**Four-axis SCARA robot arm, 450 mm reach, 1 kg payload**

**Who needs it**
- Machine builders who fit a small pick-and-place arm into their own assembly and test machines.
- They have their own controller and servo drives, so they buy the arm with motors but no cabinet.

**Work**
- Shoulder ±115° on a floor, ±95° on a wall; elbow ±130°; stroke 180 mm or more; roll ±270°
- 450°/s, 600°/s, 800 mm/s and 2,000°/s; the stretched arm reaches speed in 0.25 s
- Vertical force at the tool 400 N peak, 120 N continuous; roll torque 2 N m continuous
- Repeatability ±0.05 mm

**Fit**
- One version for floor or wall, upright on both; M10 screws and 6 mm dowels
- Base within 300 x 220 mm, plugs included; nothing higher than 1,000 mm; at most 30 kg
- Tool face to ISO 9409-1-31.5-4-M5, with a clear passage of 9 mm or more through its middle
- 230 V, 800 W of motors in all; 24 V for auxiliaries
- Two 4 mm air lines and eight signal wires brought to the outer arm

**Safety and service**
- The load must not drop when power fails, and must be freed by hand
- After a runaway the arm must be repairable on site at small cost
- Whatever guides the cables takes a 150 N push by hand
- Moving hoses bend on no less than three times their diameter
- Indoors, 5 to 40 °C, light dust, two shifts

**Business**
- 200 a year
- A middle-priced product: cost counts, but not ahead of accuracy
- Our works mills, turns, grinds, cuts and bends sheet, welds, prints plastics and assembles. Foundries, moulders, extruders, finishers, electronics assemblers and drive makers supply the rest.

## Design

## What the brief loads

The 400 N at the tool is the hardest case. At full reach it tilts the shoulder with 400 × 0.45 = 180 N m. The arm's weight adds about 35, so 215 N m. At the elbow it is 400 × 0.25 = 100, with weight 112 N m.

The stretched arm has an estimated inertia of 1.3 kg m² about the shoulder. Reaching 450°/s (7.85 rad/s) in 0.25 s takes 1.3 × 7.85 / 0.25 = 41 N m. The elbow, with 0.27 kg m² and 600°/s, takes 11 N m.

## Layout

Links of 200 and 250 mm give the reach. The shoulder motor hangs in the base. The other three ride on the outer arm, so the inner arm is a plain beam.

| Choice | Taken | Alternative | Why it loses |
|---|---|---|---|
| Shoulder and elbow gear | flat strain wave, 50:1 | planetary | 3 arcminutes of play is 0.39 mm at 450 mm |
| Shoulder gear size | 25: 258 N m tilt, 69 N m peak | 20: 187 and 39 | 215 and 41 N m are asked |
| Stroke and roll | one hollow screw-and-spline shaft, two turning nuts | spindle on a slide | the 0.7 kg roll motor would ride up and down |
| Roll reduction | two belts | one belt | 10:1 from 25 teeth needs a 239 mm wheel |
| Cables | arch from base to elbow | through the axes | the 32 mm bundle wants the place of the 14 mm motor shaft, so each motor moves aside and needs a belt |

## Four axes, torque against need

**Shoulder.** The 400 W motor gives 1.27 N m. The axis is set to 25 N m rated and 66 peak, within the gear's 27 and 69.

**Elbow.** A 200 W motor and a size 20 gear give 16 and 34 N m. The bearing allows 187 N m of tilt against 112.

**Stroke.** Lead 16 mm, belt 32 to 48 teeth: 0.32 × 1.5 × 2π / 0.016 = 188 N before losses, rated 150. The 400 N peak needs 0.68 N m at the motor before losses, about twice its rating, for short times.

**Roll.** 80/25 × 78/25 = 9.98, so 0.32 N m becomes 3.2, rated 2.8. A continuous thrust of 120 N takes 0.3 N m of that through the screw, which leaves 2.5. The 8 N m peak pulls 209 N on the last belt, so that one is 16 mm wide; the first sees 67 N and is 10 mm. Own pulleys have zero-gap grooves and the bought ones are ordered so, to keep play out.

Turning the spline nut alone would screw the shaft 16 mm a turn, so the stroke motor follows every roll. For the same reason both motors have brakes. Shaft and payload put only 1.5 × 9.81 × 0.016 / 2π = 0.04 N m on each nut; the brakes hold 0.48 and 3.2. A button on the port plate, reached through the hood's top, frees both; it needs 24 V. If the mains is off, that comes from a 1.2 Ah battery unit, packed with every arm for the buyer's cabinet. The 24 V supply keeps it charged there, and it feeds nothing but the button, which draws 0.6 A for a few minutes. Shoulder and elbow turn about upright axes and need no brake.

## Keeping the arch out of the way

A 43 mm conduit rises from the base, is held by a steel post, and enters the outer arm on the elbow axis. There the elbow twists it but doesn't drag it. The upper gland stands on four 265 mm pillars, above the motors.

The conduit bends on an estimated 88 mm at the ends of the shoulder's range: two diameters, not three. Three would need an arch over 1,100 mm high. I keep the height and order conduit and leads for the tighter radius. The leads also twist, so they are robot leads rated for 360° a metre.

The connector plate is sunk in the column's side, free on floor and wall alike. Plugs hang down within 100 mm of the shoulder axis. With the elbow at 145° the tool flange's edge comes no nearer than 117 mm.

## Stops that give way

A soft steel block under the inner arm meets a lug on the base; two soft pins meet a lug on the outer arm. Rubber takes slow overruns. In a runaway the block bends under an estimated 8 kN, tilting the bearing with about 220 N m, under its 258. Each block or pin is held by one M5 screw.

The stroke ends on polyurethane rings, 3 mm beyond each end. Whether they can take a runaway at full speed has still to be worked out.

## Materials and processes at 200 a year

| Pieces | Material | Process and what it asks |
|---|---|---|
| Base | A356 | sand cast round one core: 1° draft, 5 mm walls, milled faces |
| Inner arm, outer arm, port plate | 6061 | milled; on the outer arm elbow seat and shaft bores in one set-up, on the inner arm each gear seat with its dowel hole |
| Adapters, nut housing, nut carrier, collar, tool flange | 6061 | turned, then drilled or milled |
| Brackets, clamps | 6061 | milled from block |
| Own pulleys | 6061 | sawn from toothed bar, turned |
| Covers, connector plate | 5052 | laser-cut |
| Hose post | S355 | laser-cut and bent |
| Stop block, pins | S235 | milled, turned; soft so that they bend |
| Hood | PA6 | rotationally moulded: one hollow body, openings milled |
| Hood back | PA12 | sintered, no tool |
| Buffers | NBR | laser-cut, bonded |
| Pillars, idler stud, washers, shaft cap, hose sleeve | 6061, steel, acetal | sawn or turned from bar |

An iron base would add about 8 kg to the casting's 4.7, a quarter of the mass allowance.

Motors, reducers, screw and spline set, belts, flanged pulleys, bearings, glands and connectors are bought. So is the battery unit, which the model leaves out because it stands in the buyer's cabinet; it has to be ordered beside the model's pieces.

## Leads and earth

The drives stay in the buyer's cabinet. A 12-pole socket takes the motor feeds; a 21-pole socket takes encoders and brakes. Each motor lead is screened, 4 × 0.75 mm². An earth bar behind the plate has seven screws, one for each protective conductor that ends there. Under each gland a clamp squeezes a slit rubber insert on to the leads, so plugs carry no pull.

## Building and opening it

1. The shoulder drive is built on its adapter and lowered into the base; then gland, post and hose clamp.
2. The inner arm, with its stops, is screwed to the shoulder gear.
3. On the outer arm come spline nut, idler and small motors. The shaft, with its screw nut still on it, is lowered through the stroke belt. Brackets and idler slide in slots to tension the belts.
4. The elbow drive goes in, and the outer arm is screwed on from below.
5. Tool flange, port plate and loom follow, then hood back and hood; connector plate and floor cover close the base.

The hood has a slot at its back, so it lifts off with the hose connected.

## Check against the brief

The model that follows doesn't have the wall's stop block yet. Its release waits for that block, the open sums, the tests, the costing and the buyer's two answers.

| Target | Verdict |
|---|---|
| Reach 450 mm, payload 1 kg | met by the links and axis ratings |
| Shoulder | met: ±132° on a floor; ±108° on a wall, where the elbow hub keeps 30 mm off, less a few degrees for the wall's stop block |
| Elbow ±130° | missed in part: ±145° in itself, but folded toward the post the controller allows about 130° at 60° of shoulder, 112° at 90° and 66° at 132°; on a wall, outer arm and tool must also stay 30 mm off it, which cuts the fold below 130° from about 35° of shoulder, and to about 9° at 95°; the buyer must say whether a machine needs that corner, since only a new place for post and arch, off the base, would open it, and on a wall the wall itself keeps it closed |
| Stroke, roll | met: 210 mm, ±360° |
| Speeds | to be tested; they ask at most 5,000 rpm of any motor |
| 0.25 s to speed | met for one axis at a time, on estimated inertia: 41 of 66 N m, 11 of 34; started together they ask about 60 of the shoulder, and would take longer with a limit of 56, so its peak is set to 66, within the gear's 69; that is only a tenth above a guess, so a start of both has to be timed |
| Force and roll torque | 400 N peak: met by rating; 120 N and 2.5 N m together are within the ratings too, but not shown for motors under a closed hood at 40 °C: their temperature under that load has to be tested |
| Repeatability | to be tested |
| Base size | met: 261 × 197 mm with plugs |
| Height | not shown: by estimate the arch stands about 900 mm high with the shoulder at 0°, and about 950 at the ends of its range, only 50 under the limit; it has to be measured there on a built arm, and the conduit shortened if it stands too high |
| Mass | met: estimated at 20 kg, to be weighed |
| Floor or wall, M10, dowels | met; screw heads behind the post clear the wall by 1.5 mm |
| Tool face, passage | met: 11 mm through the shaft |
| 230 V, 800 W, 24 V | met: 400 + 200 + 100 + 100 W |
| Air and signals | met: two 4 mm lines, eight cores |
| Power failure, hand release | met: the brakes hold 0.48 N m against 0.04; the button frees the load by hand, but only with 24 V, so a battery unit for the buyer's cabinet comes with the arm and feeds the button when the mains is off; if it is flat, the load stays held |
| Runaway | to be tested; bending forces are estimates; missed on a wall, which the elbow hub strikes at 117°, before the block meets its lug at 133°: a wider block, packed with every arm but fitted only there, must end the run sooner, and takes a few degrees of the 108°; it loads its neck askew, so its force and travel have to be worked out and tested. No block keeps a folded outer arm off wall or post, or a stretched one off the wall, which it strikes at 104°; these blows have to be tested too |
| 150 N on the cable guide | met for the post: about 200 MPa in its feet, yield 355; the pillars under the upper gland take 150 × 0.265 / 8 = 5 N m each, where a foot lifts at 11, and their sway is to be tested |
| Hose bend | missed: two diameters; conduit life to be tested and conduit inspected as a wearing part; the buyer must choose between two diameters and an arch over 1,100 mm high |
| Dust, temperature, two shifts | seals and wiper fitted, but the hood is open 5 mm all round the damper ring where the shaft leaves its top; to be tested, with dust falling there |
| 200 a year, middle price | processes suit the number; price not shown until pieces and bought units are costed |

design.py (build123d, millimetres) builds the pieces and their assembly, and ends with product, the parts list, where each made piece names the folder of its shop programs. Its other words: bodies: what moves as one, the first standing still; joins: how the copies of a body hold; joints: a tree, each at 0 in the pose drawn; stops: copies that meet at the end of a range; couples: gears, screws, belts and cables; cables: drawn only; order: each copy with the way it comes from, and how far; show: about six seconds of the product at work; stands: false if it is held, hung or bolted down; mounted: what a wall, door or bench holds; carries: the load of its use; yearly: how many are made in a year; spec: the ratings, loads, sizes and flows of such a product; drives: what moves each axis; tools: tool points with their payload; unit: two parts of one bought reducer or screw; tolerances: datums, sizes and fits that matter, by piece. Part 1 of 4:

FILE: design.py
"""Four-axis SCARA arm: 450 mm reach, 1 kg payload, for floor or wall."""

import math
from collections import namedtuple
from functools import cache

from build123d import *


# ---------------------------------------------------------------- axes
INNER_LINK, OUTER_LINK = 200, 250
ELBOW_POSE = -25
SHOULDER_RANGE, ELBOW_RANGE, STROKE, ROLL_RANGE = 132, 145, 210, 360
STROKE_UP, OVERRUN = 107, 3
STROKE_DOWN = STROKE - STROKE_UP
GEAR_RATIO, SCREW_LEAD = 50, 16

# ---------------------------------------------------------------- shop sizes
LEAD_IN, PILOT_PLAY, SEAT_PLAY, BOND_PLAY = 0.5, 0.02, 0.1, 0.04
PITCH = {3: 0.5, 4: 0.7, 5: 0.8, 6: 1, 8: 1.25}
CLEARANCE = {3: 3.4, 4: 4.5, 5: 5.5, 6: 6.6, 10: 11}
WASHER_T = {3: 0.5, 4: 0.8, 5: 1, 6: 1.6}
DRILL_POINT = 140
DOWEL_D, DOWEL_L, DOWEL_SLIP, DOWEL_TIGHT, DOWEL_SEAT = 4, 10, 4.03, 3.98, 6.3

# ---------------------------------------------------------------- base (z from the floor)
BACK_X, FOOT_FRONT, FOOT_CORNER_X, FOOT_HALF, FOOT_T, FOOT_CORNER_R = -162, 99, 85, 97, 17, 20
WALL_T, WALL_CORNER_R, SHOULDER_Z, BASE_TOP = 18, 36, 243, 288
COLUMN_R, BOX_HALF, BOX_EDGE_R, BLEND_R, ROOT_R, HEEL_R, CAST_DRAFT = 78, 56, 11, 28, 10, 5, 1
CAST_STOCK, BACK_STOCK, CAST_WALL = 3, 6, 5
LUG_X, LUG_ANGLE, LUG_ROOT_R = -77, 26, 3
ROOM_BACK, ROOF_Z, DECK_Z, DECK_HOLE_D, ROOM_EDGE_R = -143, 233, 262, 110, 3
FOOT_BOLTS_X, FOOT_BOLT_Y, FOOT_DOWEL_X, MOUNT_DOWEL_D = (-102, 73), 83, 57, 6
WALL_BOLTS_Z, WALL_BOLT_Y, WALL_DOWEL_Z = (53, 210), 80, 69
PAD_Y, PAD_R, FOOT_PAD_Z = 67, 6, 15
FOOT_PADS = ((-126, -78), (43, 110))
WALL_PADS = ((-147.5, 38, 80), (-149.5, 190, 255))  # face x, from z, to z
TICK_W, TICK_L, TICK_DEPTH = 1.5, 10, 0.5
MARK_L = 5  # the other zero marks
RELIEF_Z, RELIEF, RELIEF_DEPTH = 128, (100, 200), 12  # in the wall face
PANEL_Y, PANEL_Z, PANEL_W, PANEL_H, PANEL_T, PANEL_R = 60, 150, 84, 164, 4, 9  # sunk in the far side of the column
PANEL_BOSS_T, PANEL_BOSS_LAP, FRAME_SLOPE, FRAME_EDGE_R, WINDOW_W, WINDOW_H, PANEL_SCREWS = 8, 2, 20, 5, 64, 148, (72, 146)
POWER_AT, SIGNAL_AT, TOOL_AT, AIR_AT = (21, 40), (-21, 40), (20, 66), ((0, 66), (-20, 66))  # on the panel
SOCKET_FLANGE, SOCKET_FLANGE_T, SOCKET_SCREW_X, SOCKET_HOLE_D = (40, 28), 2.5, 15, 20  # angled bulkhead housing, size 3A
SOCKET_W, SOCKET_H, SOCKET_MOUTH, SOCKET_INSERT, SOCKET_BACK = 24, 26, -28, 21, 1
EARTH_BAR_W, EARTH_BAR_T, EARTH_BAR_ENDS, EARTH_BOLT_AT, EARTH_BAR_SCREW_X, EARTH_NUT_T = 12, 5, (-7, 91), (0, -64), 85, 5.2
EARTH_BAR_WAYS = [(14 + 10 * k, 0) for k in range(7)]  # from the bolt
FLOOR_RECESS, FLOOR_LAP, FLOOR_BACK, FLOOR_COVER_T = 5, 5, -155, 2
BASE_EARTH_Z, EARTH_NOTCH_W, EARTH_THREAD_L, LUG_T, LOCK_WASHER_T = 14, 9, 6, 0.8, 1.2
BASE_EARTH = (-149.5, 0)
FLOOR_SCREWS = [(x, side * y) for x, y in ((-132, 55.5), (55, 55)) for side in (-1, 1)]

# ---------------------------------------------------------------- hose (from J1 and the floor), post and clamp (from the hose's axis on the base's shoulder)
HOSE_X, HOSE_D, HOSE_LEAN, HOSE_CROWN = -115, 43, (-104, 734), (47, 877)
GLAND_AF, GLAND_H, GLAND_D, GLAND_SOCKET = 50, 40, 53, 24
GLAND_THREAD, GLAND_THREAD_L, GLAND_HOLE_D, GLAND_BORE, GLAND_SEAT_D, GLAND_NUT_AF, GLAND_NUT_T = (40, 1.5), 18, 40.5, 33, 37.4, 46, 5
INSERT_D, INSERT_H, BUNDLE_R = 39, 14, 12
POWER_WAYS, ENCODER_WAYS, AIR_WAYS, EARTH_WAY = (-50, 0, 50), (235, 195, 155), (120, 90), -90  # angles in the bundle
TOOL_WAY, BRAKE_WAY = (0, -4), (0, 4)  # in its middle
POWER_D, SIGNAL_D, BRAKE_D, AIR_D, EARTH_D, CORE_D = 8, 6, 4, 4, 4, 2
LOOM_BORE, LOOM_R, LOOM_EAR, LOOM_LEG_H, LOOM_LEG_W, LOOM_FILLET = 37, 23, 7, 12, 9.5, 4.5  # the clamp under each gland
LOOM_SADDLE, LOOM_CAP_HALF, LOOM_SCREW_Y, LOOM_THREAD_L = (13, 38), 32, 27.5, 11
LOOM_MOUNTS = [(7, side * 34) for side in (-1, 1)]
POST_T, POST_BEND_R, POST_HALF, POST_BACK, POST_H = 2.5, 2.5, 42, -42.5, 325
POST_TOP_X = -33  # a flange wide enough for the brake's die
POST_KNEE, POST_KNEE_R, POST_TOE = (-12, 48), 35, (33, 10)
POST_FEET, POST_NOTCH, POST_FOOT_Y = ((-31, -12), (14, 33)), (-8, 19), 24.5
POST_SCREWS = [((a + b) / 2, side * 29.5) for a, b in POST_FEET for side in (-1, 1)]
POST_WINDOWS, POST_WINDOW_W = ((30, 195), (215, 285)), 50
CLAMP_Z, CLAMP_H, CLAMP_R, CLAMP_GAP, CLAMP_EAR, CLAMP_HALF, CLAMP_FILLET = 310, 30, 30, 0.5, 7, 42, 4.5
CLAMP_SCREW_Y, SADDLE_HALF, SADDLE_SCREW_Y = 36.5, 16, 9
SLEEVE_D, SLEEVE_BORE, SLEEVE_LIP_D, SLEEVE_LIP = 50, 44, 54, 3

# ---------------------------------------------------------------- servo motors and strain wave units, catalogue sizes
Key = namedtuple("Key", "w length z sunk proud end_screw end_thread")  # DIN 6885 A, and the shaft's tapped centre
Motor = namedtuple("Motor", "side flange_t pilot_d pilot_h pcd screw shaft_d shaft_l key stator_l brake_l encoder_l")
J1_MOTOR = Motor(60, 7, 50, 3, 70, 5, 14, 30, Key(5, 18, 18, 3, 2.3, 5, 12), 110, 0, 24)
J2_MOTOR = J1_MOTOR._replace(stator_l=90)
J3_MOTOR = J4_MOTOR = Motor(40, 6, 30, 2.5, 46, 4, 8, 25, Key(3, 14, 13, 1.8, 1.4, 3, 7), 88, 36, 24)  # servos of this size have a 3 mm key on their 8 mm shaft
SHAFT_SHORT = 0.3
SOCKET_OUT, SOCKET_APART, PLUG_THREAD, PLUG_GRIP, PLUG_L = 8, 18, (12, 1), 8, 36
BRAKE_SOCKET_Z, BRAKE_THREAD, BRAKE_PLUG_L = -20, (8, 1), 26
Gear = namedtuple("Gear", "flange_d flange_t spline_t body_d length pilot_d pcd screw count teeth_d cup_l out_d out_pcd out_screw")
J1_GEAR = Gear(110, 23, 8, 94, 31.5, 70, 102, 4, 10, 63.5, 16, 82, 73, 5)  # flat size 25 with the large bearing: 27 N m, 69 peak, 258 N m of tilt
J2_GEAR = Gear(90, 19, 7, 77, 27, 56, 84, 3, 8, 51, 12, 67, 60, 4)  # flat size 20 with the large bearing: 17 N m, 39 peak, 187 N m of tilt
OUT_SCREWS, OUT_THREAD_L, OUT_PROUD, OUT_SUNK, CUP_WELL_D, CUP_WELL_Z = 8, 8, 4, 3, 26, 17
GEAR_PILOT_H, GEAR_THREAD_L, CAM_T, CAM_WASHER_T, CAM_WASHER_D = 3, 7, 8, 2.5, 22
Adapter = namedtuple("Adapter", "gear_side_d motor_side_d pcd screw head_sunk ring_d")
J1_ADAPTER, J2_ADAPTER = Adapter(134, 92, 121, 5, 5.5, 80), Adapter(90, 110, 101, 4, 0, 62)
ADAPTER_H, ADAPTER_T, ADAPTER_SCREWS, ADAPTER_DOWEL_ANGLE, HEAD_SEAT_D = 22, 10, 6, 60, 9.5
MOTOR_RING_D, RING_CORD, GROOVE_W, GROOVE_DEPTH = 53, 1.5, 2, 1.15

# ---------------------------------------------------------------- inner arm (z from its top face)
ARM_TOP, HUB_R, ELBOW_R, HUB_H, SKIRT_R, SKIRT_H = 359, 82, 70, 62, 71, 70
WAIST_HALF, WAIST_R = 44, 90
SLOPE_X, SLOPE = 50, 7.5
HUB_ROOM_D, HUB_WELL_D, HUB_WEB, ELBOW_ROOM_D, ELBOW_WEB = 132, 136, 10, 112, 10
J1_FACE = BASE_TOP + J1_GEAR.length - ARM_TOP
BEAM_POCKET_X, BEAM_POCKET, BEAM_ROOF, POCKET_R = 94, (42, 68), 38, 9
STOP_SCREW_AT, TOP_HOLE_AT, TOP_HOLE_D = (88, 0), (118, 0), 8
STOP_SCREW_SUNK, TOP_THREAD_L = 6, 12
COVER_D, COVER_T, COVER_PCD = 156, 1.5, 146
ELBOW_COVER_D, ELBOW_COVER_Z, ELBOW_COVER_PCD = 128, -31, 120
STOP_X, STOP_ANGLE, STOP_TOP, STOP_H, STOP_HOLE_D, STOP_HOLE_Z = (75, 85), 17.5, -60, 23, 10, -73
TANG, TANG_R, TANG_TOP, TANG_THREAD_L = (20, 30), 6.5, -14, 9
NECK_W, NECK_END, NECK_R, NECK_FLARE = 11, -56, 4.5, 32
PIN_D, PIN_H, PIN_X, PIN_Y = 13, 11, 129, 21
PIN_WELL_D, PIN_WELL, PIN_ROOT_D, PIN_ROOT_L, PIN_PLAY, PIN_FLOOR_T, PIN_THREAD_L = 20, 16, 15, 26, 0.04, 4, 9
SHOULDER_BUFFER, SHOULDER_BUFFER_T = (10, 13), 6
ELBOW_BUFFER_END, ELBOW_BUFFER_W, ELBOW_BUFFER_T = 90, 8, 12

# ---------------------------------------------------------------- outer arm (x from the elbow, z from the plate's underside)
PLATE_Z, REAR_R, NOSE_R, LEDGE, BOSS_H = 379, 66, 55, 10, 19
EDGE_CHAMFER, CHAMFER_X, STOP_LUG_X, STOP_LUG_W = 2.5, 26, 96, 16
RIM_Z, RIM_W, RIM_LEAD_IN, FLOOR_Z, PAD_Z, HOOD_GAP = 29, 7, 1.5, 5, 16, 1.5
HOOD_SKIRT_T, RIM_PAD_GAP, RIM_PAD_W, RIM_PAD_RAMP, RIM_PAD_R = 2.5, 0.2, 12, 6, 12
J2_FACE = ARM_TOP - OUT_SUNK + J2_GEAR.length - PLATE_Z
J2_SEAT = J2_FACE + ADAPTER_T
J2_HOLE_D, TUB_X, TUB_R, PAD_X, NOSE_POCKET_D, ARM_EARTHS = 92, (96, 232), 4.5, 60, 80, [(58, -52), (88, -52)]
HOOD_TOP, NOSE_TOP, FRONT_X, FRONT_LEAN, HOOD_EDGE_R, VALLEY_R = 309, 93, 216, 9.5, 14, 8
HOOD_WALL, HOOD_DRAFT, HOOD_HOLE_D, HOOD_THREAD_L = 3, 0.5, 4.5, 6
HOOD_SCREWS_X, HOOD_SCREW_Z = (15, 123, 231), 16
NOSE_HOLE_D, GLAND_BOSS_D, PORT_BOSS_X, PORT_BOSS, BOSS_GAP = 42, 61, 100, (74, 60), 1
BACK_W, BACK_GAP, BACK_LIP, BACK_LIP_T, BACK_LIP_Z, BACK_SCREW_X, BACK_SEAT_D, BACK_SEAT_T = 50, 0.5, 6, 2, (32, 290), -41, 6.5, 4.5
PILLARS = [(x, side * 44) for x in (45, 153) for side in (-1, 1)]
PILLAR_AF, PILLAR_L, PILLAR_STUD, PILLAR_THREAD_L, PILLAR_BOSS = 13, 265, 12, 13, (5, 7.5, 17)  # the boss: half its crest, its reach, half its root
PORT_T, PORT_H, PORT_REAR_R, PORT_CORNER_R, PORT_EARTH_AT = 6, 17, 47, 7, (46, 0)
AIR_PORTS, TOOL_PORT, BUTTON_PORT = ((123, -18), (123, 18)), (98, -14), (75, 4)
PORT_THREAD, FITTING_H, FITTING_L, NUT_POCKET_D, NUT_POCKET_R = (12, 1), 8, 18, 55, 3
BOARD_AT, BOARD_SIZE, BOARD_T, BOARD_R, BOARD_HOLE_D, BOARD_HOLES = (89, 36), (66, 26), 1.6, 2, 3.2, ((-28, 0), (28, 0))  # under the port plate
BOARD_PLUGS, BOARD_PLUG_H = {"feed": (-16, 7), "button": (-2.5, 7), "J3 brake": (8.5, 7), "J4 brake": (18.5, 7)}, 7
STANDOFF_AF, STANDOFF_H = 5.5, 8

# ---------------------------------------------------------------- quill: ball screw and spline set 1616, catalogue sizes
QUILL_D, QUILL_L, QUILL_BORE = 16, 400, 11
QUILL_THREAD, QUILL_THREAD_L, QUILL_FLAT, QUILL_FLAT_H = (15, 1), 6, 1, 6
NUT_FLANGE_D, NUT_FLANGE_T, NUT_RING_D, NUT_RING_L, NUT_PCD, NUT_SCREWS = 54, 4, 42, 14, 48, 6
NUT_D, NUT_TAIL_D, NUT_FACE_PCD, NUT_FACE_SCREWS = 32.5, 28, 25, 6
SPLINE_HEAD, SPLINE_TAIL, SCREW_HEAD, SCREW_TAIL = 13, 29, 10, 24
HOUSING_FLANGE_D, HOUSING_FLANGE_T, HOUSING_D, HOUSING_H = 78, 8, 63, 41
HOUSING_SPIGOT_D, HOUSING_SPIGOT, HOUSING_PCD, HOUSING_ROOM_D, HOUSING_FLOOR, QUILL_HOLE_D = 56, 4, 70, 34, 13, 18
HOUSING_RECESS_D, HOUSING_RECESS = 30, 5
WIPER_D, WIPER_H = 24, 4
CARRIER_FOOT_D, CARRIER_FOOT_T, CARRIER_SPIGOT, CARRIER_D, CARRIER_BORE = 98, 6, 2, 70, 58
CARRIER_TOP_T, CARRIER_OPEN_X, CARRIER_PCD, CARRIER_ANGLES = 10, -8, 88, (-85, -30, 30, 85)
CARRIER_DOWEL_ANGLE, DOME_D, DOME_BORE, DOME_ROOF_T = 57.5, 54, 30, 3
TOOL_Z, TOOL_D, TOOL_T, TOOL_HUB_D, TOOL_H, TOOL_SLOT, TOOL_SCREW_X, TOOL_SCREW_Z = 185, 52, 15, 40, 32, 2, -13, 24.5
TOOL_PCD, TOOL_RECESS_D, TOOL_RECESS, TOOL_DOWEL_D = 31.5, 20, 4, 5  # ISO 9409-1-31.5-4-M5
QUILL_SEAT, TOOL_BORE, TOOL_SLIT, TOOL_SEAT_Y = 10, 12, 2.5, 7
COLLAR_D, COLLAR_H, COLLAR_SLIT, COLLAR_SCREW_X, COLLAR_SEAT_Y, COLLAR_TURN = 34, 14, 1.5, 11.5, 8, 135
CAP_D, CAP_H = 30, 3
CAP_BOSS_D, CAP_HOLE_D, CAP_HOLE_PCD = 20, 3.2, 24.5
LOWER_RING_D, UPPER_RING_D = 26, 32
QUILL_TOP = TOOL_Z + QUILL_SEAT + QUILL_L
COLLAR_Z = QUILL_TOP - CAP_H - COLLAR_H
LOWER_RING_H = PLATE_Z - HOUSING_H + HOUSING_RECESS - STROKE_UP - OVERRUN - TOOL_Z - TOOL_H

# ---------------------------------------------------------------- belt drives, AT3
BELT_PITCH, BELT_W, ROLL_BELT_W, BELT_BACK, BELT_TOOTH, PITCH_LINE, BELT_ROOM = 3, 10, 16, 0.8, 1.1, 0.2, 1
PULLEY_W, ROLL_W = BELT_W + BELT_ROOM, ROLL_BELT_W + BELT_ROOM
BELT_TOOTH_TIP, FLANK_ANGLE = 1.5, 25
PULLEY_FLOOR, PULLEY_DEPTH, PULLEY_TIP_R = BELT_TOOTH_TIP, 1, 0.2  # zero-gap grooves: the belt's teeth bear on the floor and on both flanks
ROLL_TEETH, PINION_TEETH, WHEEL_TEETH, J4_TEETH, STROKE_TEETH, J3_TEETH = 80, 25, 78, 25, 48, 32
ROLL_BELT_L, STROKE_BELT_L = 300, 417
ROLL_LEVEL, ROLL_ROOM_D, ROLL_PILOT = 9, 66, 4
WHEEL_BOSS_T, WHEEL_HOLE_D, WHEEL_HOLE_PCD, WHEEL_HOLES = 1, 15, 46, 6
WHEEL_SEAT_Z = ROLL_LEVEL + ROLL_W
WHEEL_LEVEL = WHEEL_SEAT_Z + WHEEL_BOSS_T
IDLER_Y, J3_Y, J4_Y = -5, -25, 23
PULLEY_OUT, PULLEY_END, PULLEY_HUB_D, PULLEY_FLANGE_T, STROKE_WEB = 9, 27, 16, 1, 5
PULLEY_WASHER_D, PULLEY_WASHER_T = 12, 2
BRACKET_H = WHEEL_LEVEL + PULLEY_W + PULLEY_OUT - PAD_Z
BRACKET_W, BRACKET_TOP_T, BRACKET_FOOT_T, BRACKET_WEB, BRACKET_TAIL = 42, 6, 7, (-30, -22), -48
BRACKET_SLOT_X, BRACKET_SLOT_Y, TAKE_UP = -41, 12, 4
BEARING_BORE, BEARING_D, BEARING_W, BEARING_INNER_D = 8, 16, 5, 10.6  # 688, with C3 clearance
RACE_SEAT_D = BEARING_D - 0.015  # the middle of 16 N6, a press fit, since the outer rings turn under the belts' pull
PINION_SEAT_D, PINION_BORE, GUIDE_T, GUIDE_D = 20, 14, 2, 28
WHEEL_SCREW_Z, WHEEL_THREAD_R, PINION_FLAT_W, PINION_FLAT_X = 4.5, 15, 4, 9.5
WAVE_T, WAVE_GAP, STUD_THREAD_L = 0.15, 0.5, 9.5
WAVE_FREE, WAVE_WORKING = 0.9, 0.75  # the bearings' width tolerance and axial play open the gap to the working height
STUD_FOOT_D, STUD_TENON_D, STUD_SHOULDER_D, STUD_DISC_D, STUD_DISC_T, STUD_DISC_WEB, STUD_WASHER_T = 20, 10, 10.4, 26, 9, 3.5, 2.5
PINION_Z = ROLL_LEVEL - GUIDE_T
WHEEL_L = WHEEL_BOSS_T + PULLEY_W
PINION_L = GUIDE_T + ROLL_W + WHEEL_L
SPLINE_FACE = HOUSING_SPIGOT + NUT_FLANGE_T + SPLINE_HEAD
STROKE_LEVEL = WHEEL_LEVEL + RIM_Z - PAD_Z
SCREW_NUT_Z = STROKE_LEVEL + STROKE_WEB + SCREW_HEAD + NUT_FLANGE_T
DOME_SEAT_Z = SCREW_NUT_Z + SCREW_TAIL + 1 + DOME_ROOF_T
UPPER_RING_H = COLLAR_Z - STROKE_DOWN - OVERRUN - PLATE_Z - DOME_SEAT_Z

UP, DOWN = (Align.CENTER, Align.CENTER, Align.MIN), (Align.CENTER, Align.CENTER, Align.MAX)
FLIP = Rot(180, 0, 0)


# ---------------------------------------------------------------- helpers
def tan(degrees):
    return math.tan(math.radians(degrees))


def polar(r, degrees):
    return r * math.cos(math.radians(degrees)), r * math.sin(math.radians(degrees))


def ring_of(pcd, count, start=0):
    return [polar(pcd / 2, start + 360 * k / count) for k in range(count)]


def grid_of(across, along):
    return [(a * across / 2, b * along / 2) for a, b in ((1, 1), (-1, 1), (-1, -1), (1, -1))]


def at(z, points=((0, 0),), up=True):
    """Places on the level z whose own z points out of the work."""
    return [Pos(x, y, z) * (Location() if up else FLIP) for x, y in points]


def facing(point, way):
    return Plane(point, z_dir=way).location


def chamfered(profile):
    """A profile of (diameter, z) or (diameter, z, chamfer), with its chamfers drawn."""
    points = []
    for k, (d, z, *size) in enumerate(profile):
        for other in (profile[k - 1], profile[(k + 1) % len(profile)]) if size else ():
            way = Vector((other[0] - d) / 2, other[1] - z).normalized() * size[0]
            points.append((d + 2 * way.X, z + way.Y))
        if not size:
            points.append((d, z))
    return points


def turned(profile):
    with BuildPart() as p:
        with BuildSketch(Plane.XZ):
            Polygon(*[(d / 2, z) for d, z in chamfered(profile)], align=None)
        revolve(axis=Axis.Z)
    return p.part


def drill_depth(d, depth):
    return depth + 3 * PITCH[d]


def bore(d, depth, lead_in=0):
    """A flat-bottomed hole, down from each place."""
    mouth = [(d + 2 * lead_in, 0), (d, -lead_in)] if lead_in else [(d, 0)]
    add(turned([(0, 0), *mouth, (d, -depth), (0, -depth)]), mode=Mode.SUBTRACT)


def drilled(d, depth):
    add(turned([(0, 0), (d, 0), (d, -depth), (0, -depth - d / 2 / tan(DRILL_POINT / 2))]), mode=Mode.SUBTRACT)


def tapped(d, depth):
    """A blind thread, with its deeper core hole."""
    drilled(d - PITCH[d], drill_depth(d, depth))
    bore(d, depth)


def dowel_seat(d=DOWEL_TIGHT, depth=DOWEL_SEAT):
    """A blind hole, drilled and reamed."""
    drilled(round(d) - 0.2, depth + 0.7)
    bore(d, depth)


def rod(d, z0, z1, mode=Mode.ADD):
    with Locations((0, 0, min(z0, z1))):
        Cylinder(d / 2, abs(z1 - z0), align=UP, mode=mode)


def hexagon(across_flats, turn=0):
    RegularPolygon(across_flats / 2, 6, major_radius=False, rotation=turn)


def zero_mark(r, degrees, z):
    """A tick on a round face, from the level z upward."""
    with Locations((*mark_place(r, degrees), z)):
        Cylinder(TICK_W / 2, MARK_L, align=UP, mode=Mode.SUBTRACT)


def mark_place(r, degrees):
    return polar(r + TICK_W / 2 - TICK_DEPTH, degrees)


def belt_outline(r0, r1, apart):
    """Two circles on the x axis and the tangents between them."""
    side = 90 - math.degrees(math.asin((r0 - r1) / apart))
    with BuildSketch() as s:
        with BuildLine():
            first = CenterArc((0, 0), r0, side, 360 - 2 * side)
            second = CenterArc((apart, 0), r1, -side, 2 * side)
            Line(first @ 1, second @ 0)
            Line(second @ 1, first @ 0)
        make_face()
    return s.sketch


# ---------------------------------------------------------------- base
PANEL_SEAT = Plane((0, PANEL_Y, PANEL_Z), x_dir=(-1, 0, 0), z_dir=(0, 1, 0))


def column_and_box(inset, back, box_top, top):
    """The round column and the box behind it, blended, as they leave the sand."""
    with BuildPart() as p:
        with BuildSketch(Plane.XY.offset(-CAST_STOCK)):
            with Locations((back, 0)):
                Rectangle(-back - 16, 2 * (BOX_HALF - inset), align=(Align.MIN, Align.CENTER))
        extrude(amount=box_top + CAST_STOCK, taper=CAST_DRAFT)
        fillet(p.edges().filter_by(Axis.X).group_by(Axis.Z)[-1], BOX_EDGE_R - inset / 2)
        with Locations((0, 0, -CAST_STOCK)):
            Cone(COLUMN_R - inset, COLUMN_R - inset - (top + CAST_STOCK) * tan(CAST_DRAFT), top + CAST_STOCK, align=UP)
        fillet([e for e in p.edges(Select.NEW) if e.center().Z > 1], BLEND_R - inset)
    return p.part


def window_frame():
    """Inside the column, the wall is thicker round the connector plate's window; its edges slope down to the wall."""
    back, half, deep = PANEL_SEAT.offset(-PANEL_BOSS_T), PANEL_H / 2 + PANEL_BOSS_LAP, COLUMN_R - PANEL_Y + PANEL_BOSS_T
    with BuildPart() as p:
        with BuildSketch(back):
            Rectangle(2 * COLUMN_R, 2 * half)
        extrude(amount=deep, taper=-FRAME_SLOPE)
        fillet(p.edges().filter_by(Axis.X).group_by(Axis.Y)[0], FRAME_EDGE_R)
        with BuildSketch(back):
            RectangleRounded(WINDOW_W - CAST_STOCK, WINDOW_H - CAST_STOCK, 2 * PANEL_R)
        extrude(amount=deep, taper=FRAME_SLOPE, mode=Mode.SUBTRACT)
    return p.part


@cache
def base_room():
    with BuildPart() as p:
        add(column_and_box(CAST_WALL, ROOM_BACK - 2, ROOF_Z, DECK_Z))
        ends = [p.faces().sort_by(Axis.X)[0], p.faces().sort_by(Axis.Z)[-1]]
        fillet([e for face in ends for e in face.edges() if e.center().Z > 1], ROOM_EDGE_R)
        add(window_frame(), mode=Mode.SUBTRACT)
        fillet(p.edges(Select.NEW), ROOM_EDGE_R)
    return p.part


@cache
def base_casting():
    """The outside of the casting, with stock on the faces that are machined."""
    high = BASE_TOP + 2 * CAST_STOCK
    with BuildPart() as angle:
        with BuildSketch(Plane.XY.offset(-CAST_STOCK)) as foot:
            with BuildLine():
                Polyline((FOOT_CORNER_X, FOOT_HALF), (BACK_X - BACK_STOCK, FOOT_HALF), (BACK_X - BACK_STOCK, -FOOT_HALF), (FOOT_CORNER_X, -FOOT_HALF))
                ThreePointArc((FOOT_CORNER_X, -FOOT_HALF), (FOOT_FRONT, 0), (FOOT_CORNER_X, FOOT_HALF))
            make_face()
            fillet(foot.vertices().group_by(Axis.X)[-1], FOOT_CORNER_R)
        extrude(amount=high, taper=CAST_DRAFT)
        with BuildSketch(Plane.XZ) as notch:
            wall = BACK_X + WALL_T
            Polygon((wall, FOOT_T), (2 * FOOT_FRONT, FOOT_T), (2 * FOOT_FRONT, high + FOOT_T), (wall - high * tan(CAST_DRAFT), high + FOOT_T), align=None)
            fillet(notch.vertices().sort_by_distance((wall, FOOT_T, 0))[0], HEEL_R)
        extrude(amount=2 * FOOT_HALF, both=True, mode=Mode.SUBTRACT)
    with BuildPart() as p:
        add(column_and_box(0, BACK_X + 4, SHOULDER_Z + CAST_STOCK / 2, BASE_TOP + CAST_STOCK))
        add(angle.part)
        fillet([e for e in p.edges(Select.NEW) if e.center().Z > 1], ROOT_R)
        with BuildSketch(Plane.YZ.offset(BACK_X - 2 * BACK_STOCK)):  # the wall plate's top, with round corners
            crown = SHOULDER_Z + CAST_STOCK
            half = FOOT_HALF - (crown - WALL_CORNER_R) * tan(CAST_DRAFT) + 0.2
            with Locations((0, crown - WALL_CORNER_R)):
                Rectangle(4 * half, high, align=(Align.CENTER, Align.MIN))
                RectangleRounded(2 * half, 2 * WALL_CORNER_R + 0.01, WALL_CORNER_R, mode=Mode.SUBTRACT)
        extrude(amount=2 * (BACK_STOCK + WALL_T), mode=Mode.SUBTRACT)
        with BuildSketch(Plane.XY.offset(ROOF_Z)) as lug:  # the lug that stops the shoulder, with radial flanks
            Polygon(*[(x, side * x * tan(LUG_ANGLE)) for x, side in ((LUG_X - CAST_STOCK, 1), (LUG_X / 2, 1), (LUG_X / 2, -1), (LUG_X - CAST_STOCK, -1))], align=None)
            fillet(lug.vertices().group_by(Axis.X)[0], LUG_ROOT_R)
        extrude(amount=BASE_TOP + CAST_STOCK - ROOF_Z, dir=(0, 0, 1), taper=CAST_DRAFT)
        fillet([e for e in p.edges(Select.NEW) if e.bounding_box().min.Z < BASE_TOP], LUG_ROOT_R)
    return p.part


def floor_outline(gap=0.0):
    with BuildSketch() as s:
        Circle(COLUMN_R + FLOOR_LAP - gap)
        with Locations((FLOOR_BACK + gap, 0)):
            RectangleRounded(-ROOM_BACK, 2 * (BOX_HALF + FLOOR_LAP - gap), 2 * FLOOR_LAP - gap, align=(Align.MIN, Align.CENTER))
        fillet([v for v in s.vertices() if -COLUMN_R < v.X < 0], BLEND_R + gap)
    return s.sketch


FOOT_BOLTS = [(x, side * FOOT_BOLT_Y) for x in FOOT_BOLTS_X for side in (-1, 1)]
FOOT_DOWELS = [(FOOT_DOWEL_X, side * FOOT_BOLT_Y) for side in (-1, 1)]
WALL_BOLTS = [(side * WALL_BOLT_Y, z) for z in WALL_BOLTS_Z for side in (-1, 1)]
WALL_DOWELS = [(side * WALL_BOLT_Y, WALL_DOWEL_Z) for side in (-1, 1)]
TICK_Y = -(COLUMN_R - BASE_TOP * tan(CAST_DRAFT) - TICK_DEPTH)


def adapter_screws(a):
    return ring_of(a.pcd, ADAPTER_SCREWS, 30)


def adapter_dowel(a):
    return [polar(a.pcd / 2, ADAPTER_DOWEL_ANGLE)]


def wall_relief():
    with BuildSketch(Plane.YZ.offset(BACK_X)) as s:
        with Locations((0, RELIEF_Z)):
            RectangleRounded(*RELIEF, PANEL_R)
    return s.sketch


def panel_recess():
    with BuildSketch(PANEL_SEAT) as s:
        RectangleRounded(PANEL_W + 1, PANEL_H + 1, PANEL_R + 0.5)
    return s.sketch


def panel_window():
    with BuildSketch(PANEL_SEAT) as s:
        RectangleRounded(WINDOW_W, WINDOW_H, PANEL_R)
    return s.sketch


@cache
def make_base():
    with BuildPart() as p:
        add(base_casting())
        add(base_room(), mode=Mode.SUBTRACT)
        with BuildSketch(Plane.XZ):  # floor face, wall face, post seat and column top
            Polygon((BACK_X, 0), (2 * FOOT_FRONT, 0), (2 * FOOT_FRONT, BASE_TOP), (LUG_X, BASE_TOP), (LUG_X, SHOULDER_Z), (BACK_X, SHOULDER_Z), align=None)
        extrude(amount=2 * FOOT_HALF, both=True, mode=Mode.INTERSECT)
        # seat of the shoulder drive
        seat = BASE_TOP - ADAPTER_T
        with Locations(at(BASE_TOP)):
            bore(J1_ADAPTER.gear_side_d, ADAPTER_T, LEAD_IN)
            bore(DECK_HOLE_D, BASE_TOP - DECK_Z + 1)
        with Locations(at(seat, adapter_screws(J1_ADAPTER))):
            bore(J1_ADAPTER.screw, seat - DECK_Z + 1)
        with Locations(at(seat, adapter_dowel(J1_ADAPTER))):
            dowel_seat()
        # gland, post and loom clamp
        with Locations((HOSE_X, 0, SHOULDER_Z)):
            bore(GLAND_HOLE_D, SHOULDER_Z - ROOF_Z + 1)
            with Locations(POST_SCREWS):
                bore(4, SHOULDER_Z - ROOF_Z + 1)
            with Locations(LOOM_MOUNTS):
                bore(CLEARANCE[4], SHOULDER_Z - ROOF_Z + 1)
        # floor cover, bolts and dowels
        extrude(floor_outline(), amount=FLOOR_RECESS, mode=Mode.SUBTRACT)
        with Locations(at(FLOOR_RECESS, FLOOR_SCREWS, up=False)):
            tapped(4, 8)
        with Locations(at(0, FOOT_BOLTS, up=False)):
            bore(CLEARANCE[10], FOOT_T + 1)
        with Locations(at(0, FOOT_DOWELS, up=False)):
            bore(MOUNT_DOWEL_D, FOOT_T + 1)
        # earth point, in a notch of the back wall
        with BuildSketch():
            with Locations((BASE_EARTH[0] + EARTH_NOTCH_W / 2, BASE_EARTH[1])):
                SlotCenterToCenter(EARTH_NOTCH_W, EARTH_NOTCH_W)
        extrude(amount=BASE_EARTH_Z, mode=Mode.SUBTRACT)
        with Locations(at(BASE_EARTH_Z, [BASE_EARTH], up=False)):
            tapped(4, EARTH_THREAD_L)
        # connector plate, which is free whether the robot stands or hangs
        extrude(panel_recess(), amount=FOOT_HALF - PANEL_Y, mode=Mode.SUBTRACT)
        extrude(panel_window(), amount=-PANEL_BOSS_T - 1, mode=Mode.SUBTRACT)
        with Locations([PANEL_SEAT.location * place for place in at(0, grid_of(*PANEL_SCREWS))]):
            bore(4, PANEL_BOSS_T + 1)
        # wall face: relief, bolts and dowels
        extrude(wall_relief(), amount=RELIEF_DEPTH, mode=Mode.SUBTRACT)
        for d, places in ((CLEARANCE[10], WALL_BOLTS), (MOUNT_DOWEL_D, WALL_DOWELS)):
            with Locations([facing((BACK_X, y, z), (-1, 0, 0)) for y, z in places]):
                bore(d, ROOM_BACK - BACK_X + CAST_STOCK)
        # pads under the bolt heads
        for side in (-1, 1):
            with BuildSketch(Plane.XZ.offset(side * PAD_Y)):
                for start, end in FOOT_PADS:
                    with Locations(((start + end) / 2, FOOT_PAD_Z + PAD_R)):
                        SlotOverall(end - start, 2 * PAD_R)
                for face, start, end in WALL_PADS:
                    with Locations((face + PAD_R, (start + end) / 2)):
                        SlotOverall(end - start, 2 * PAD_R, rotation=90)
            extrude(amount=side * FOOT_HALF, mode=Mode.SUBTRACT)
        # zero mark of the shoulder
        with BuildSketch(Plane.XZ.offset(-TICK_Y)):
            with Locations((0, BASE_TOP)):
                SlotCenterToCenter(2 * TICK_L, TICK_W, rotation=90)
        extrude(amount=4 * TICK_DEPTH, mode=Mode.SUBTRACT)
    return p.part


def floor_cover_sketch():
    with BuildSketch() as s:
        add(floor_outline(0.5))
        with Locations(FLOOR_SCREWS):
            Circle(CLEARANCE[4] / 2, mode=Mode.SUBTRACT)
    return s.sketch


def make_floor_cover():
    with BuildPart() as p:
        extrude(floor_cover_sketch(), amount=FLOOR_COVER_T)
    return p.part


SOCKET_SCREWS = [(x + side * SOCKET_SCREW_X, y) for x, y in (POWER_AT, SIGNAL_AT) for side in (-1, 1)]
EARTH_BAR_SCREW_AT = (EARTH_BOLT_AT[0], EARTH_BOLT_AT[1] + EARTH_BAR_SCREW_X)
PANEL_THREADS = [*((place, PORT_THREAD) for place in (TOOL_AT, *AIR_AT)), *((place, (3, PITCH[3])) for place in SOCKET_SCREWS), (EARTH_BAR_SCREW_AT, (4, PITCH[4]))]


def connector_plate_sketch():
    with BuildSketch() as s:
        RectangleRounded(PANEL_W, PANEL_H, PANEL_R)
        for d, places in ((CLEARANCE[4], grid_of(*PANEL_SCREWS)), (SOCKET_HOLE_D, [POWER_AT, SIGNAL_AT]), (CLEARANCE[6], [EARTH_BOLT_AT])):
            with Locations(places):
                Circle(d / 2, mode=Mode.SUBTRACT)
    return s.sketch


def make_connector_plate():
    """The plugs hang down in front of its lower half, and the earth bar lies behind it."""
    with BuildPart() as p:
        extrude(connector_plate_sketch(), amount=PANEL_T)
        for place, (d, _) in PANEL_THREADS:
            with Locations(at(PANEL_T, [place])):
                bore(d, PANEL_T)
    return p.part


def make_earth_bar():
    """One screw for each protective conductor. Its bolt stands out through the connector plate as the robot's earth stud."""
    start, end = EARTH_BAR_ENDS
    with BuildPart() as p:
        with Locations((start, 0, 0)):
            Box(end - start, EARTH_BAR_W, EARTH_BAR_T, align=(Align.MIN, Align.CENTER, Align.MIN))
        for d, places in ((CLEARANCE[6], [(0, 0)]), (4, EARTH_BAR_WAYS), (CLEARANCE[4], [(EARTH_BAR_SCREW_X, 0)])):
            with Locations(at(EARTH_BAR_T, places)):
                bore(d, EARTH_BAR_T)
    return p.part


# ---------------------------------------------------------------- hose post and clamp
POST_BEND = POST_T + POST_BEND_R
SADDLE_SCREWS = [(side * SADDLE_SCREW_Y, CLAMP_Z) for side in (-1, 1)]  # their low heads stay clear of a wall that the base hangs on


def post_cheek():
    """A cheek seen from the side, above the bends of its feet."""
    (_, heel), (instep, _) = POST_FEET
    with BuildSketch() as s:
        Polygon((POST_BACK, POST_BEND), (heel, POST_BEND), (heel, POST_NOTCH[1] - 2), POST_NOTCH, (instep, POST_BEND), (POST_TOE[0], POST_BEND),
                POST_TOE, POST_KNEE, (POST_TOP_X, POST_H), (POST_BACK, POST_H), align=None)
        fillet(s.vertices().sort_by_distance((*POST_KNEE, 0))[0], POST_KNEE_R)
    return s.sketch


def post_openings():
    with BuildSketch() as s:
        for low, high in POST_WINDOWS:
            with Locations((0, (low + high) / 2)):
                RectangleRounded(POST_WINDOW_W, high - low, 10)
        with Locations(SADDLE_SCREWS):
            Circle(CLEARANCE[4] / 2)
    return s.sketch


def make_hose_post():
    with BuildPart() as p:
        with BuildSketch():
            with Locations((POST_BACK, 0)):
                RectangleRounded(3 * POST_HALF, 2 * POST_HALF, POST_BEND, align=(Align.MIN, Align.CENTER))
            offset(amount=-POST_T, mode=Mode.SUBTRACT)
        extrude(amount=POST_H)
        extrude(Plane.XZ * post_cheek(), amount=POST_HALF + 1, both=True, mode=Mode.INTERSECT)
        extrude(Plane.YZ.offset(POST_BACK) * post_openings(), amount=POST_T, mode=Mode.SUBTRACT)
        for start, end in POST_FEET:
            with BuildSketch(Plane.YZ.offset(start)):
                RectangleRounded(2 * POST_HALF, 4 * POST_BEND, POST_BEND, align=(Align.CENTER, Align.MIN))
                offset(amount=-POST_T, mode=Mode.SUBTRACT)
                Rectangle(2 * POST_HALF, 2 * POST_BEND, mode=Mode.INTERSECT)
                Rectangle(2 * POST_FOOT_Y, 2 * POST_BEND, mode=Mode.SUBTRACT)
            extrude(amount=end - start)
        with Locations(at(POST_T, POST_SCREWS)):
            bore(CLEARANCE[4], POST_T)
    return p.part


def clamp_outline(saddle):
    """Half a ring with two ears, open toward +x; the saddle has a block that reaches the post."""
    with BuildSketch() as s:
        Circle(CLAMP_R)
        Rectangle(2 * CLAMP_EAR, 2 * CLAMP_HALF)
        if saddle:
            Rectangle(-POST_BACK - POST_T, 2 * SADDLE_HALF, align=(Align.MAX, Align.CENTER))
        with Locations((-CLAMP_GAP, 0)):
            Rectangle(2 * CLAMP_HALF, 3 * CLAMP_HALF, align=(Align.MIN, Align.CENTER), mode=Mode.SUBTRACT)
        fillet([v for v in s.vertices() if abs(math.hypot(v.X, v.Y) - CLAMP_R) < 0.01 and abs(v.Y) > 1], CLAMP_FILLET)
        Circle(SLEEVE_D / 2, mode=Mode.SUBTRACT)
    return s.sketch


def clamp_half(saddle):
    with BuildPart() as p:
        extrude(clamp_outline(saddle), amount=CLAMP_H)
        with Locations([facing((0, side * CLAMP_SCREW_Y, CLAMP_H / 2), (1, 0, 0)) for side in (-1, 1)]):
            bore(4 if saddle else CLEARANCE[4], CLAMP_EAR + 1)
        if saddle:
            with Locations([facing((POST_BACK + POST_T, y, CLAMP_H / 2), (-1, 0, 0)) for y, _ in SADDLE_SCREWS]):
                tapped(4, 10)
    return p.part


def make_clamp_saddle():
    return clamp_half(True)


def make_clamp_cap():
    return clamp_half(False)


def sleeve_profile():
    waist, high = SLEEVE_LIP + CLAMP_H + 0.2, 2 * SLEEVE_LIP + CLAMP_H
    return [(SLEEVE_BORE, 0, 1), (SLEEVE_LIP_D, 0, LEAD_IN), (SLEEVE_LIP_D, SLEEVE_LIP - 0.2), (SLEEVE_D - PILOT_PLAY, SLEEVE_LIP - 0.2),
            (SLEEVE_D - PILOT_PLAY, waist), (SLEEVE_LIP_D, waist), (SLEEVE_LIP_D, high, LEAD_IN), (SLEEVE_BORE, high, 1)]


def make_hose_sleeve():
    return turned(sleeve_profile())


# ---------------------------------------------------------------- loom clamps (z = 0 lies on the wall that the gland stands in)
LOOM_H = LOOM_LEG_H + INSERT_H
LOOM_SCREWS = [(side * LOOM_SCREW_Y, INSERT_H / 2 - LOOM_H) for side in (-1, 1)]


def loom_outline(ear, half):
    """Half a ring with two ears, open toward -x."""
    with BuildSketch() as s:
        Circle(LOOM_R)
        Rectangle(2 * ear, 2 * half)
        with Locations((CLAMP_GAP, 0)):
            Rectangle(2 * half, 3 * half, align=(Align.MAX, Align.CENTER), mode=Mode.SUBTRACT)
        fillet([v for v in s.vertices() if abs(math.hypot(v.X, v.Y) - LOOM_R) < 0.01 and abs(v.Y) > 1], LOOM_FILLET)
        Circle(LOOM_BORE / 2, mode=Mode.SUBTRACT)
    return s.sketch


def make_loom_saddle():
    """Hangs under the gland on two legs. With its cap it squeezes a slit insert on to every lead, and so takes the pull off the plugs."""
    ear, half = LOOM_SADDLE
    with BuildPart() as p:
        extrude(loom_outline(ear, half), amount=LOOM_H, dir=(0, 0, -1))
        Box(4 * LOOM_R, 2 * (half - LOOM_LEG_W), LOOM_LEG_H, align=DOWN, mode=Mode.SUBTRACT)
        with Locations(at(0, LOOM_MOUNTS)):
            tapped(4, LOOM_THREAD_L)
        with Locations([facing((ear, y, z), (1, 0, 0)) for y, z in LOOM_SCREWS]):
            bore(4, ear)
    return p.part


def make_loom_cap():
    with BuildPart() as p:
        extrude(loom_outline(LOOM_EAR, LOOM_CAP_HALF).moved(Pos(0, 0, -LOOM_LEG_H)), amount=INSERT_H, dir=(0, 0, -1))
        with Locations([facing((LOOM_EAR, y, z), (1, 0, 0)) for y, z in LOOM_SCREWS]):
            bore(CLEARANCE[4], LOOM_EAR)
    return p.part


# ---------------------------------------------------------------- servo motors (flange face at z = 0, shaft toward +z)
def motor_screws(m):
    return ring_of(m.pcd, 4, 45)


def motor_section(m):
    with BuildSketch() as s:
        Rectangle(m.side, m.side)
        with Locations(ring_of(m.pcd + m.side / 6, 4, 45)):
            Circle(m.side / 12 + m.screw, mode=Mode.SUBTRACT)
    return s.sketch


def motor_sockets(m):
    """The mouths of the power socket and the encoder socket; they look toward the motor's back."""
    return at(-m.stator_l + 10, [(-m.side / 2 - SOCKET_OUT, side * SOCKET_APART / 2) for side in (-1, 1)], up=False)


def make_stator(m):
    journal = m.shaft_d + 3
    with BuildPart() as p:
        with BuildSketch() as flange:
            Rectangle(m.side, m.side)
            chamfer(flange.vertices(), m.side / 20)
            with Locations(motor_screws(m)):
                Circle(CLEARANCE[m.screw] / 2, mode=Mode.SUBTRACT)
        extrude(amount=-m.flange_t)
        extrude(motor_section(m).moved(Pos(0, 0, -m.flange_t)), amount=m.flange_t - m.stator_l)
        add(turned([(0, 0), (m.pilot_d - PILOT_PLAY, 0), (m.pilot_d - PILOT_PLAY, m.pilot_h - 0.5, LEAD_IN), (0, m.pilot_h - 0.5)]))
        rod(journal + 0.05, -m.stator_l, m.pilot_h, Mode.SUBTRACT)
        rod(m.side / 2 + 1, -m.stator_l + 14, -14, Mode.SUBTRACT)
        with Locations(motor_sockets(m)):  # angled M12 sockets with a keyed insert
            with Locations((1, 0, -PLUG_GRIP - 1)):
                Box(2 * SOCKET_OUT - 2, 14, 14, align=DOWN)
            Cylinder(PLUG_THREAD[0] / 2, PLUG_GRIP + 1, align=DOWN)
            bore(8.3, 6)
            with Locations((4, 0, 0)):
                Box(2, 1.2, 6, align=DOWN)
    return p.part


def make_rotor(m):
    journal, back = m.shaft_d + 3, -m.stator_l - m.brake_l - m.encoder_l / 2
    with BuildPart() as p:
        add(turned([(0, back), (6, back), (6, -m.stator_l), (journal, -m.stator_l), (journal, -m.stator_l + 14.05), (m.side / 2, -m.stator_l + 14.05), (m.side / 2, -14.05),
                    (journal, -14.05), (journal, m.pilot_h), (m.shaft_d - 0.01, m.pilot_h), (m.shaft_d - 0.01, m.shaft_l - SHAFT_SHORT, LEAD_IN), (0, m.shaft_l - SHAFT_SHORT)]))
        add(key_place(m) * make_key(m.key), mode=Mode.SUBTRACT)
        with Locations(at(m.shaft_l - SHAFT_SHORT)):
            bore(m.key.end_screw, m.key.end_thread)
    return p.part

def brake_socket(m):
    """The mouth of the brake's own socket, from the brake's front face; it looks toward the motor's back."""
    return Pos(m.side / 2 + SOCKET_OUT, 0, BRAKE_SOCKET_Z) * FLIP


def make_brake(m):
    with BuildPart() as p:
        extrude(motor_section(m), amount=-m.brake_l)
        rod(7, 0, -m.brake_l, Mode.SUBTRACT)
        with Locations(brake_socket(m)):  # angled M8 socket with a keyed insert
            with Locations((-2, 0, -PLUG_GRIP - 1)):
                Box(2 * SOCKET_OUT - 2, 10, 9, align=DOWN)
            Cylinder(BRAKE_THREAD[0] / 2, PLUG_GRIP + 1, align=DOWN)
            bore(5.3, 6)
            with Locations((2.5, 0, 0)):
                Box(1.4, 0.8, 6, align=DOWN)
    return p.part


def make_encoder(m):
    with BuildPart() as p:
        extrude(motor_section(m), amount=-m.encoder_l)
        rod(m.side * 0.7, 0, 3 - m.encoder_l, Mode.SUBTRACT)
    return p.part


def make_key(key):
    with BuildPart() as p:
        with BuildSketch(Plane.YZ):
            SlotOverall(key.length, key.w, rotation=90)
        extrude(amount=key.w)
    return p.part


def key_place(m):
    return Pos(m.shaft_d / 2 - m.key.sunk, 0, m.key.z)


def hub_keyway(m):
    Box(m.shaft_d / 2 + m.key.proud, m.key.w + 0.02, 2 * m.shaft_l + 2 * ADAPTER_H, align=(Align.MIN, Align.CENTER, Align.CENTER), mode=Mode.SUBTRACT)


def make_plug():
    """An M12 cable plug with its coupling ring; z = 0 lies on the socket's mouth."""
    with BuildPart() as p:
        add(turned([(0, -5), (8, -5), (8, 0), (PLUG_THREAD[0], 0), (PLUG_THREAD[0], -PLUG_GRIP), (15, -PLUG_GRIP, LEAD_IN), (15, 5, LEAD_IN),
                    (14, 5), (14, PLUG_L - 12), (POWER_D + 3, PLUG_L), (0, PLUG_L)]))
        with Locations((4, 0, 0)):
            Box(2.4, 1.5, 5, align=DOWN, mode=Mode.SUBTRACT)
    return p.part


def make_brake_plug():
    """An M8 cable plug with its coupling ring; z = 0 lies on the socket's mouth."""
    with BuildPart() as p:
        add(turned([(0, -5), (5, -5), (5, 0), (BRAKE_THREAD[0], 0), (BRAKE_THREAD[0], -PLUG_GRIP), (10, -PLUG_GRIP, LEAD_IN), (10, 3, LEAD_IN),
                    (9, 3), (9, BRAKE_PLUG_L - 9), (6, BRAKE_PLUG_L), (0, BRAKE_PLUG_L)]))
        with Locations((2.5, 0, 0)):
            Box(1.8, 1.1, 5, align=DOWN, mode=Mode.SUBTRACT)
    return p.part


# ---------------------------------------------------------------- strain wave units (input face at z = 0, output toward +z)
def race(g, play):
    """The vee that the crossed rollers run in."""
    middle = g.length - OUT_PROUD - 5.5
    return [(g.out_d + play, middle - 3.5), (g.out_d + 7 + play, middle), (g.out_d + play, middle + 3.5)]


def gear_screws(g):
    return ring_of(g.pcd, g.count)


def output_screws(g):
    return ring_of(g.out_pcd, OUT_SCREWS, 180 / OUT_SCREWS)


def output_dowel(g):
    return ring_of(g.out_pcd, 1)


def gear_ring(g, profile):
    with BuildPart() as p:
        add(turned(profile))
        with Locations(at(g.flange_t, gear_screws(g))):
            bore(CLEARANCE[g.screw], g.flange_t)
    return p.part


def make_circular_spline(g):
    pilot = g.pilot_d - PILOT_PLAY
    return gear_ring(g, [(g.teeth_d, -GEAR_PILOT_H), (pilot, -GEAR_PILOT_H, LEAD_IN), (pilot, 0), (g.flange_d, 0, LEAD_IN), (g.flange_d, g.spline_t), (g.teeth_d, g.spline_t)])


def make_output_bearing(g):
    top = g.length - OUT_PROUD
    return gear_ring(g, [(g.teeth_d + 3, g.spline_t), (g.flange_d, g.spline_t), (g.flange_d, g.flange_t, LEAD_IN), (g.body_d, g.flange_t), (g.body_d, top, LEAD_IN),
                         (g.out_d + 0.05, top), *race(g, 0.05)[::-1], (g.out_d + 0.05, g.cup_l + 1), (g.teeth_d + 3, g.cup_l + 1)])


def make_flexspline(g):
    """The cup with the inner ring of the crossed roller bearing, which is the output flange."""
    cup, flange, neck = g.teeth_d - 0.2, g.out_d - PILOT_PLAY, round(0.6 * g.teeth_d)
    with BuildPart() as p:
        add(turned([(0, CUP_WELL_Z), (CUP_WELL_D, CUP_WELL_Z), (CUP_WELL_D, g.cup_l - 0.5), (cup - 1, g.cup_l - 0.5), (cup - 1, 0.5), (cup, 0.5), (cup, g.cup_l), (neck, g.cup_l),
                    (neck, g.cup_l + 1.5), (flange, g.cup_l + 1.5), *race(g, -PILOT_PLAY), (flange, g.length, LEAD_IN), (0, g.length)]))
        with Locations(at(g.length, output_screws(g))):
            bore(g.out_screw, OUT_THREAD_L)
        with Locations(at(g.length, output_dowel(g))):
            bore(DOWEL_SLIP, DOWEL_L / 2 + 1)
    return p.part


def make_wave_generator(g, m):
    low, cam = m.pilot_h - ADAPTER_H, g.teeth_d - 1.3
    with BuildPart() as p:
        add(turned([(m.shaft_d, low, LEAD_IN), (24, low, LEAD_IN), (24, 1), (cam - 9, 1), (cam - 9, 2.5), (cam - 3, 2.5), (cam - 3, 1), (cam, 1), (cam, CAM_T, LEAD_IN),
                    (cam - 3, CAM_T), (cam - 3, CAM_T - 1.5), (cam - 9, CAM_T - 1.5), (cam - 9, CAM_T), (m.shaft_d, CAM_T)]))
        hub_keyway(m)
    return p.part


def cam_washer_profile():
    return [(CLEARANCE[5], 0), (CAM_WASHER_D, 0), (CAM_WASHER_D, CAM_WASHER_T, LEAD_IN), (CLEARANCE[5], CAM_WASHER_T)]


def make_cam_washer():
    return turned(cam_washer_profile())


def adapter_profile(a, g, m):
    """The wider side is the flange, which is centred in its seat; the step between the sides bears on it."""
    step = -GEAR_PILOT_H - 1
    if a.gear_side_d > a.motor_side_d:
        outside = [(a.motor_side_d, -ADAPTER_H, LEAD_IN), (a.motor_side_d, -ADAPTER_T), *((a.gear_side_d - SEAT_PLAY, z, LEAD_IN) for z in (-ADAPTER_T, 0))]
    else:
        outside = [*((a.motor_side_d - SEAT_PLAY, z, LEAD_IN) for z in (-ADAPTER_H, -ADAPTER_T)), (a.gear_side_d, -ADAPTER_T), (a.gear_side_d, 0, LEAD_IN)]
    return [(m.pilot_d, -ADAPTER_H, LEAD_IN), *outside, (g.pilot_d, 0, LEAD_IN), (g.pilot_d, step), (m.pilot_d, step)]


def groove_middle(ring_d):
    return ring_d + RING_CORD


def adapter(a, g, m):
    """Joins a servo to a strain wave unit; another make of motor takes another adapter."""
    with BuildPart() as p:
        add(turned(adapter_profile(a, g, m)))
        with Locations(at(0, adapter_screws(a))):
            bore(CLEARANCE[a.screw], ADAPTER_H)
            if a.head_sunk:
                bore(HEAD_SEAT_D, a.head_sunk)
        with Locations(at(0, adapter_dowel(a))):
            bore(DOWEL_SLIP, ADAPTER_H)
        with Locations(at(0, gear_screws(g))):
            if g.pcd > a.motor_side_d:
                bore(g.screw, ADAPTER_T)
            else:
                tapped(g.screw, GEAR_THREAD_L)
        with Locations(at(-ADAPTER_H, motor_screws(m), up=False)):
            tapped(m.screw, 10.5)
        for ring_d, z in ((a.ring_d, -GROOVE_DEPTH), (MOTOR_RING_D, -ADAPTER_H)):
            with BuildSketch(Plane.XY.offset(z)):
                Circle((groove_middle(ring_d) + GROOVE_W) / 2)
                Circle((groove_middle(ring_d) - GROOVE_W) / 2, mode=Mode.SUBTRACT)
            extrude(amount=GROOVE_DEPTH, mode=Mode.SUBTRACT)
    return p.part


def make_j1_adapter():
    return adapter(J1_ADAPTER, J1_GEAR, J1_MOTOR)


def make_j2_adapter():
    return adapter(J2_ADAPTER, J2_GEAR, J2_MOTOR)


# ---------------------------------------------------------------- inner arm
STOP_PINS = [(PIN_X, side * PIN_Y) for side in (-1, 1)]
PIN_END = -PIN_WELL - PIN_ROOT_L


def on_elbow(points):
    return [(INNER_LINK + x, y) for x, y in points]


def arm_outline():
    with BuildSketch() as s:
        Circle(HUB_R)
        with Locations((INNER_LINK, 0)):
            Circle(ELBOW_R)
        Rectangle(INNER_LINK, 2 * WAIST_HALF, align=(Align.MIN, Align.CENTER))
        fillet([v for v in s.vertices() if abs(abs(v.Y) - WAIST_HALF) < 0.01], WAIST_R)
    return s.sketch


def tang_outline(play=0.0):
    """Its back lies in line with the stop block's."""
    with BuildSketch() as s:
        with Locations((STOP_X[0] + TANG[0] / 2, 0)):
            RectangleRounded(TANG[0] - play, TANG[1] - play, TANG_R)
    return s.sketch


def beam_pocket():
    with BuildSketch() as s:
        with Locations((BEAM_POCKET_X, 0)):
            RectangleRounded(*BEAM_POCKET, POCKET_R)
    return s.sketch
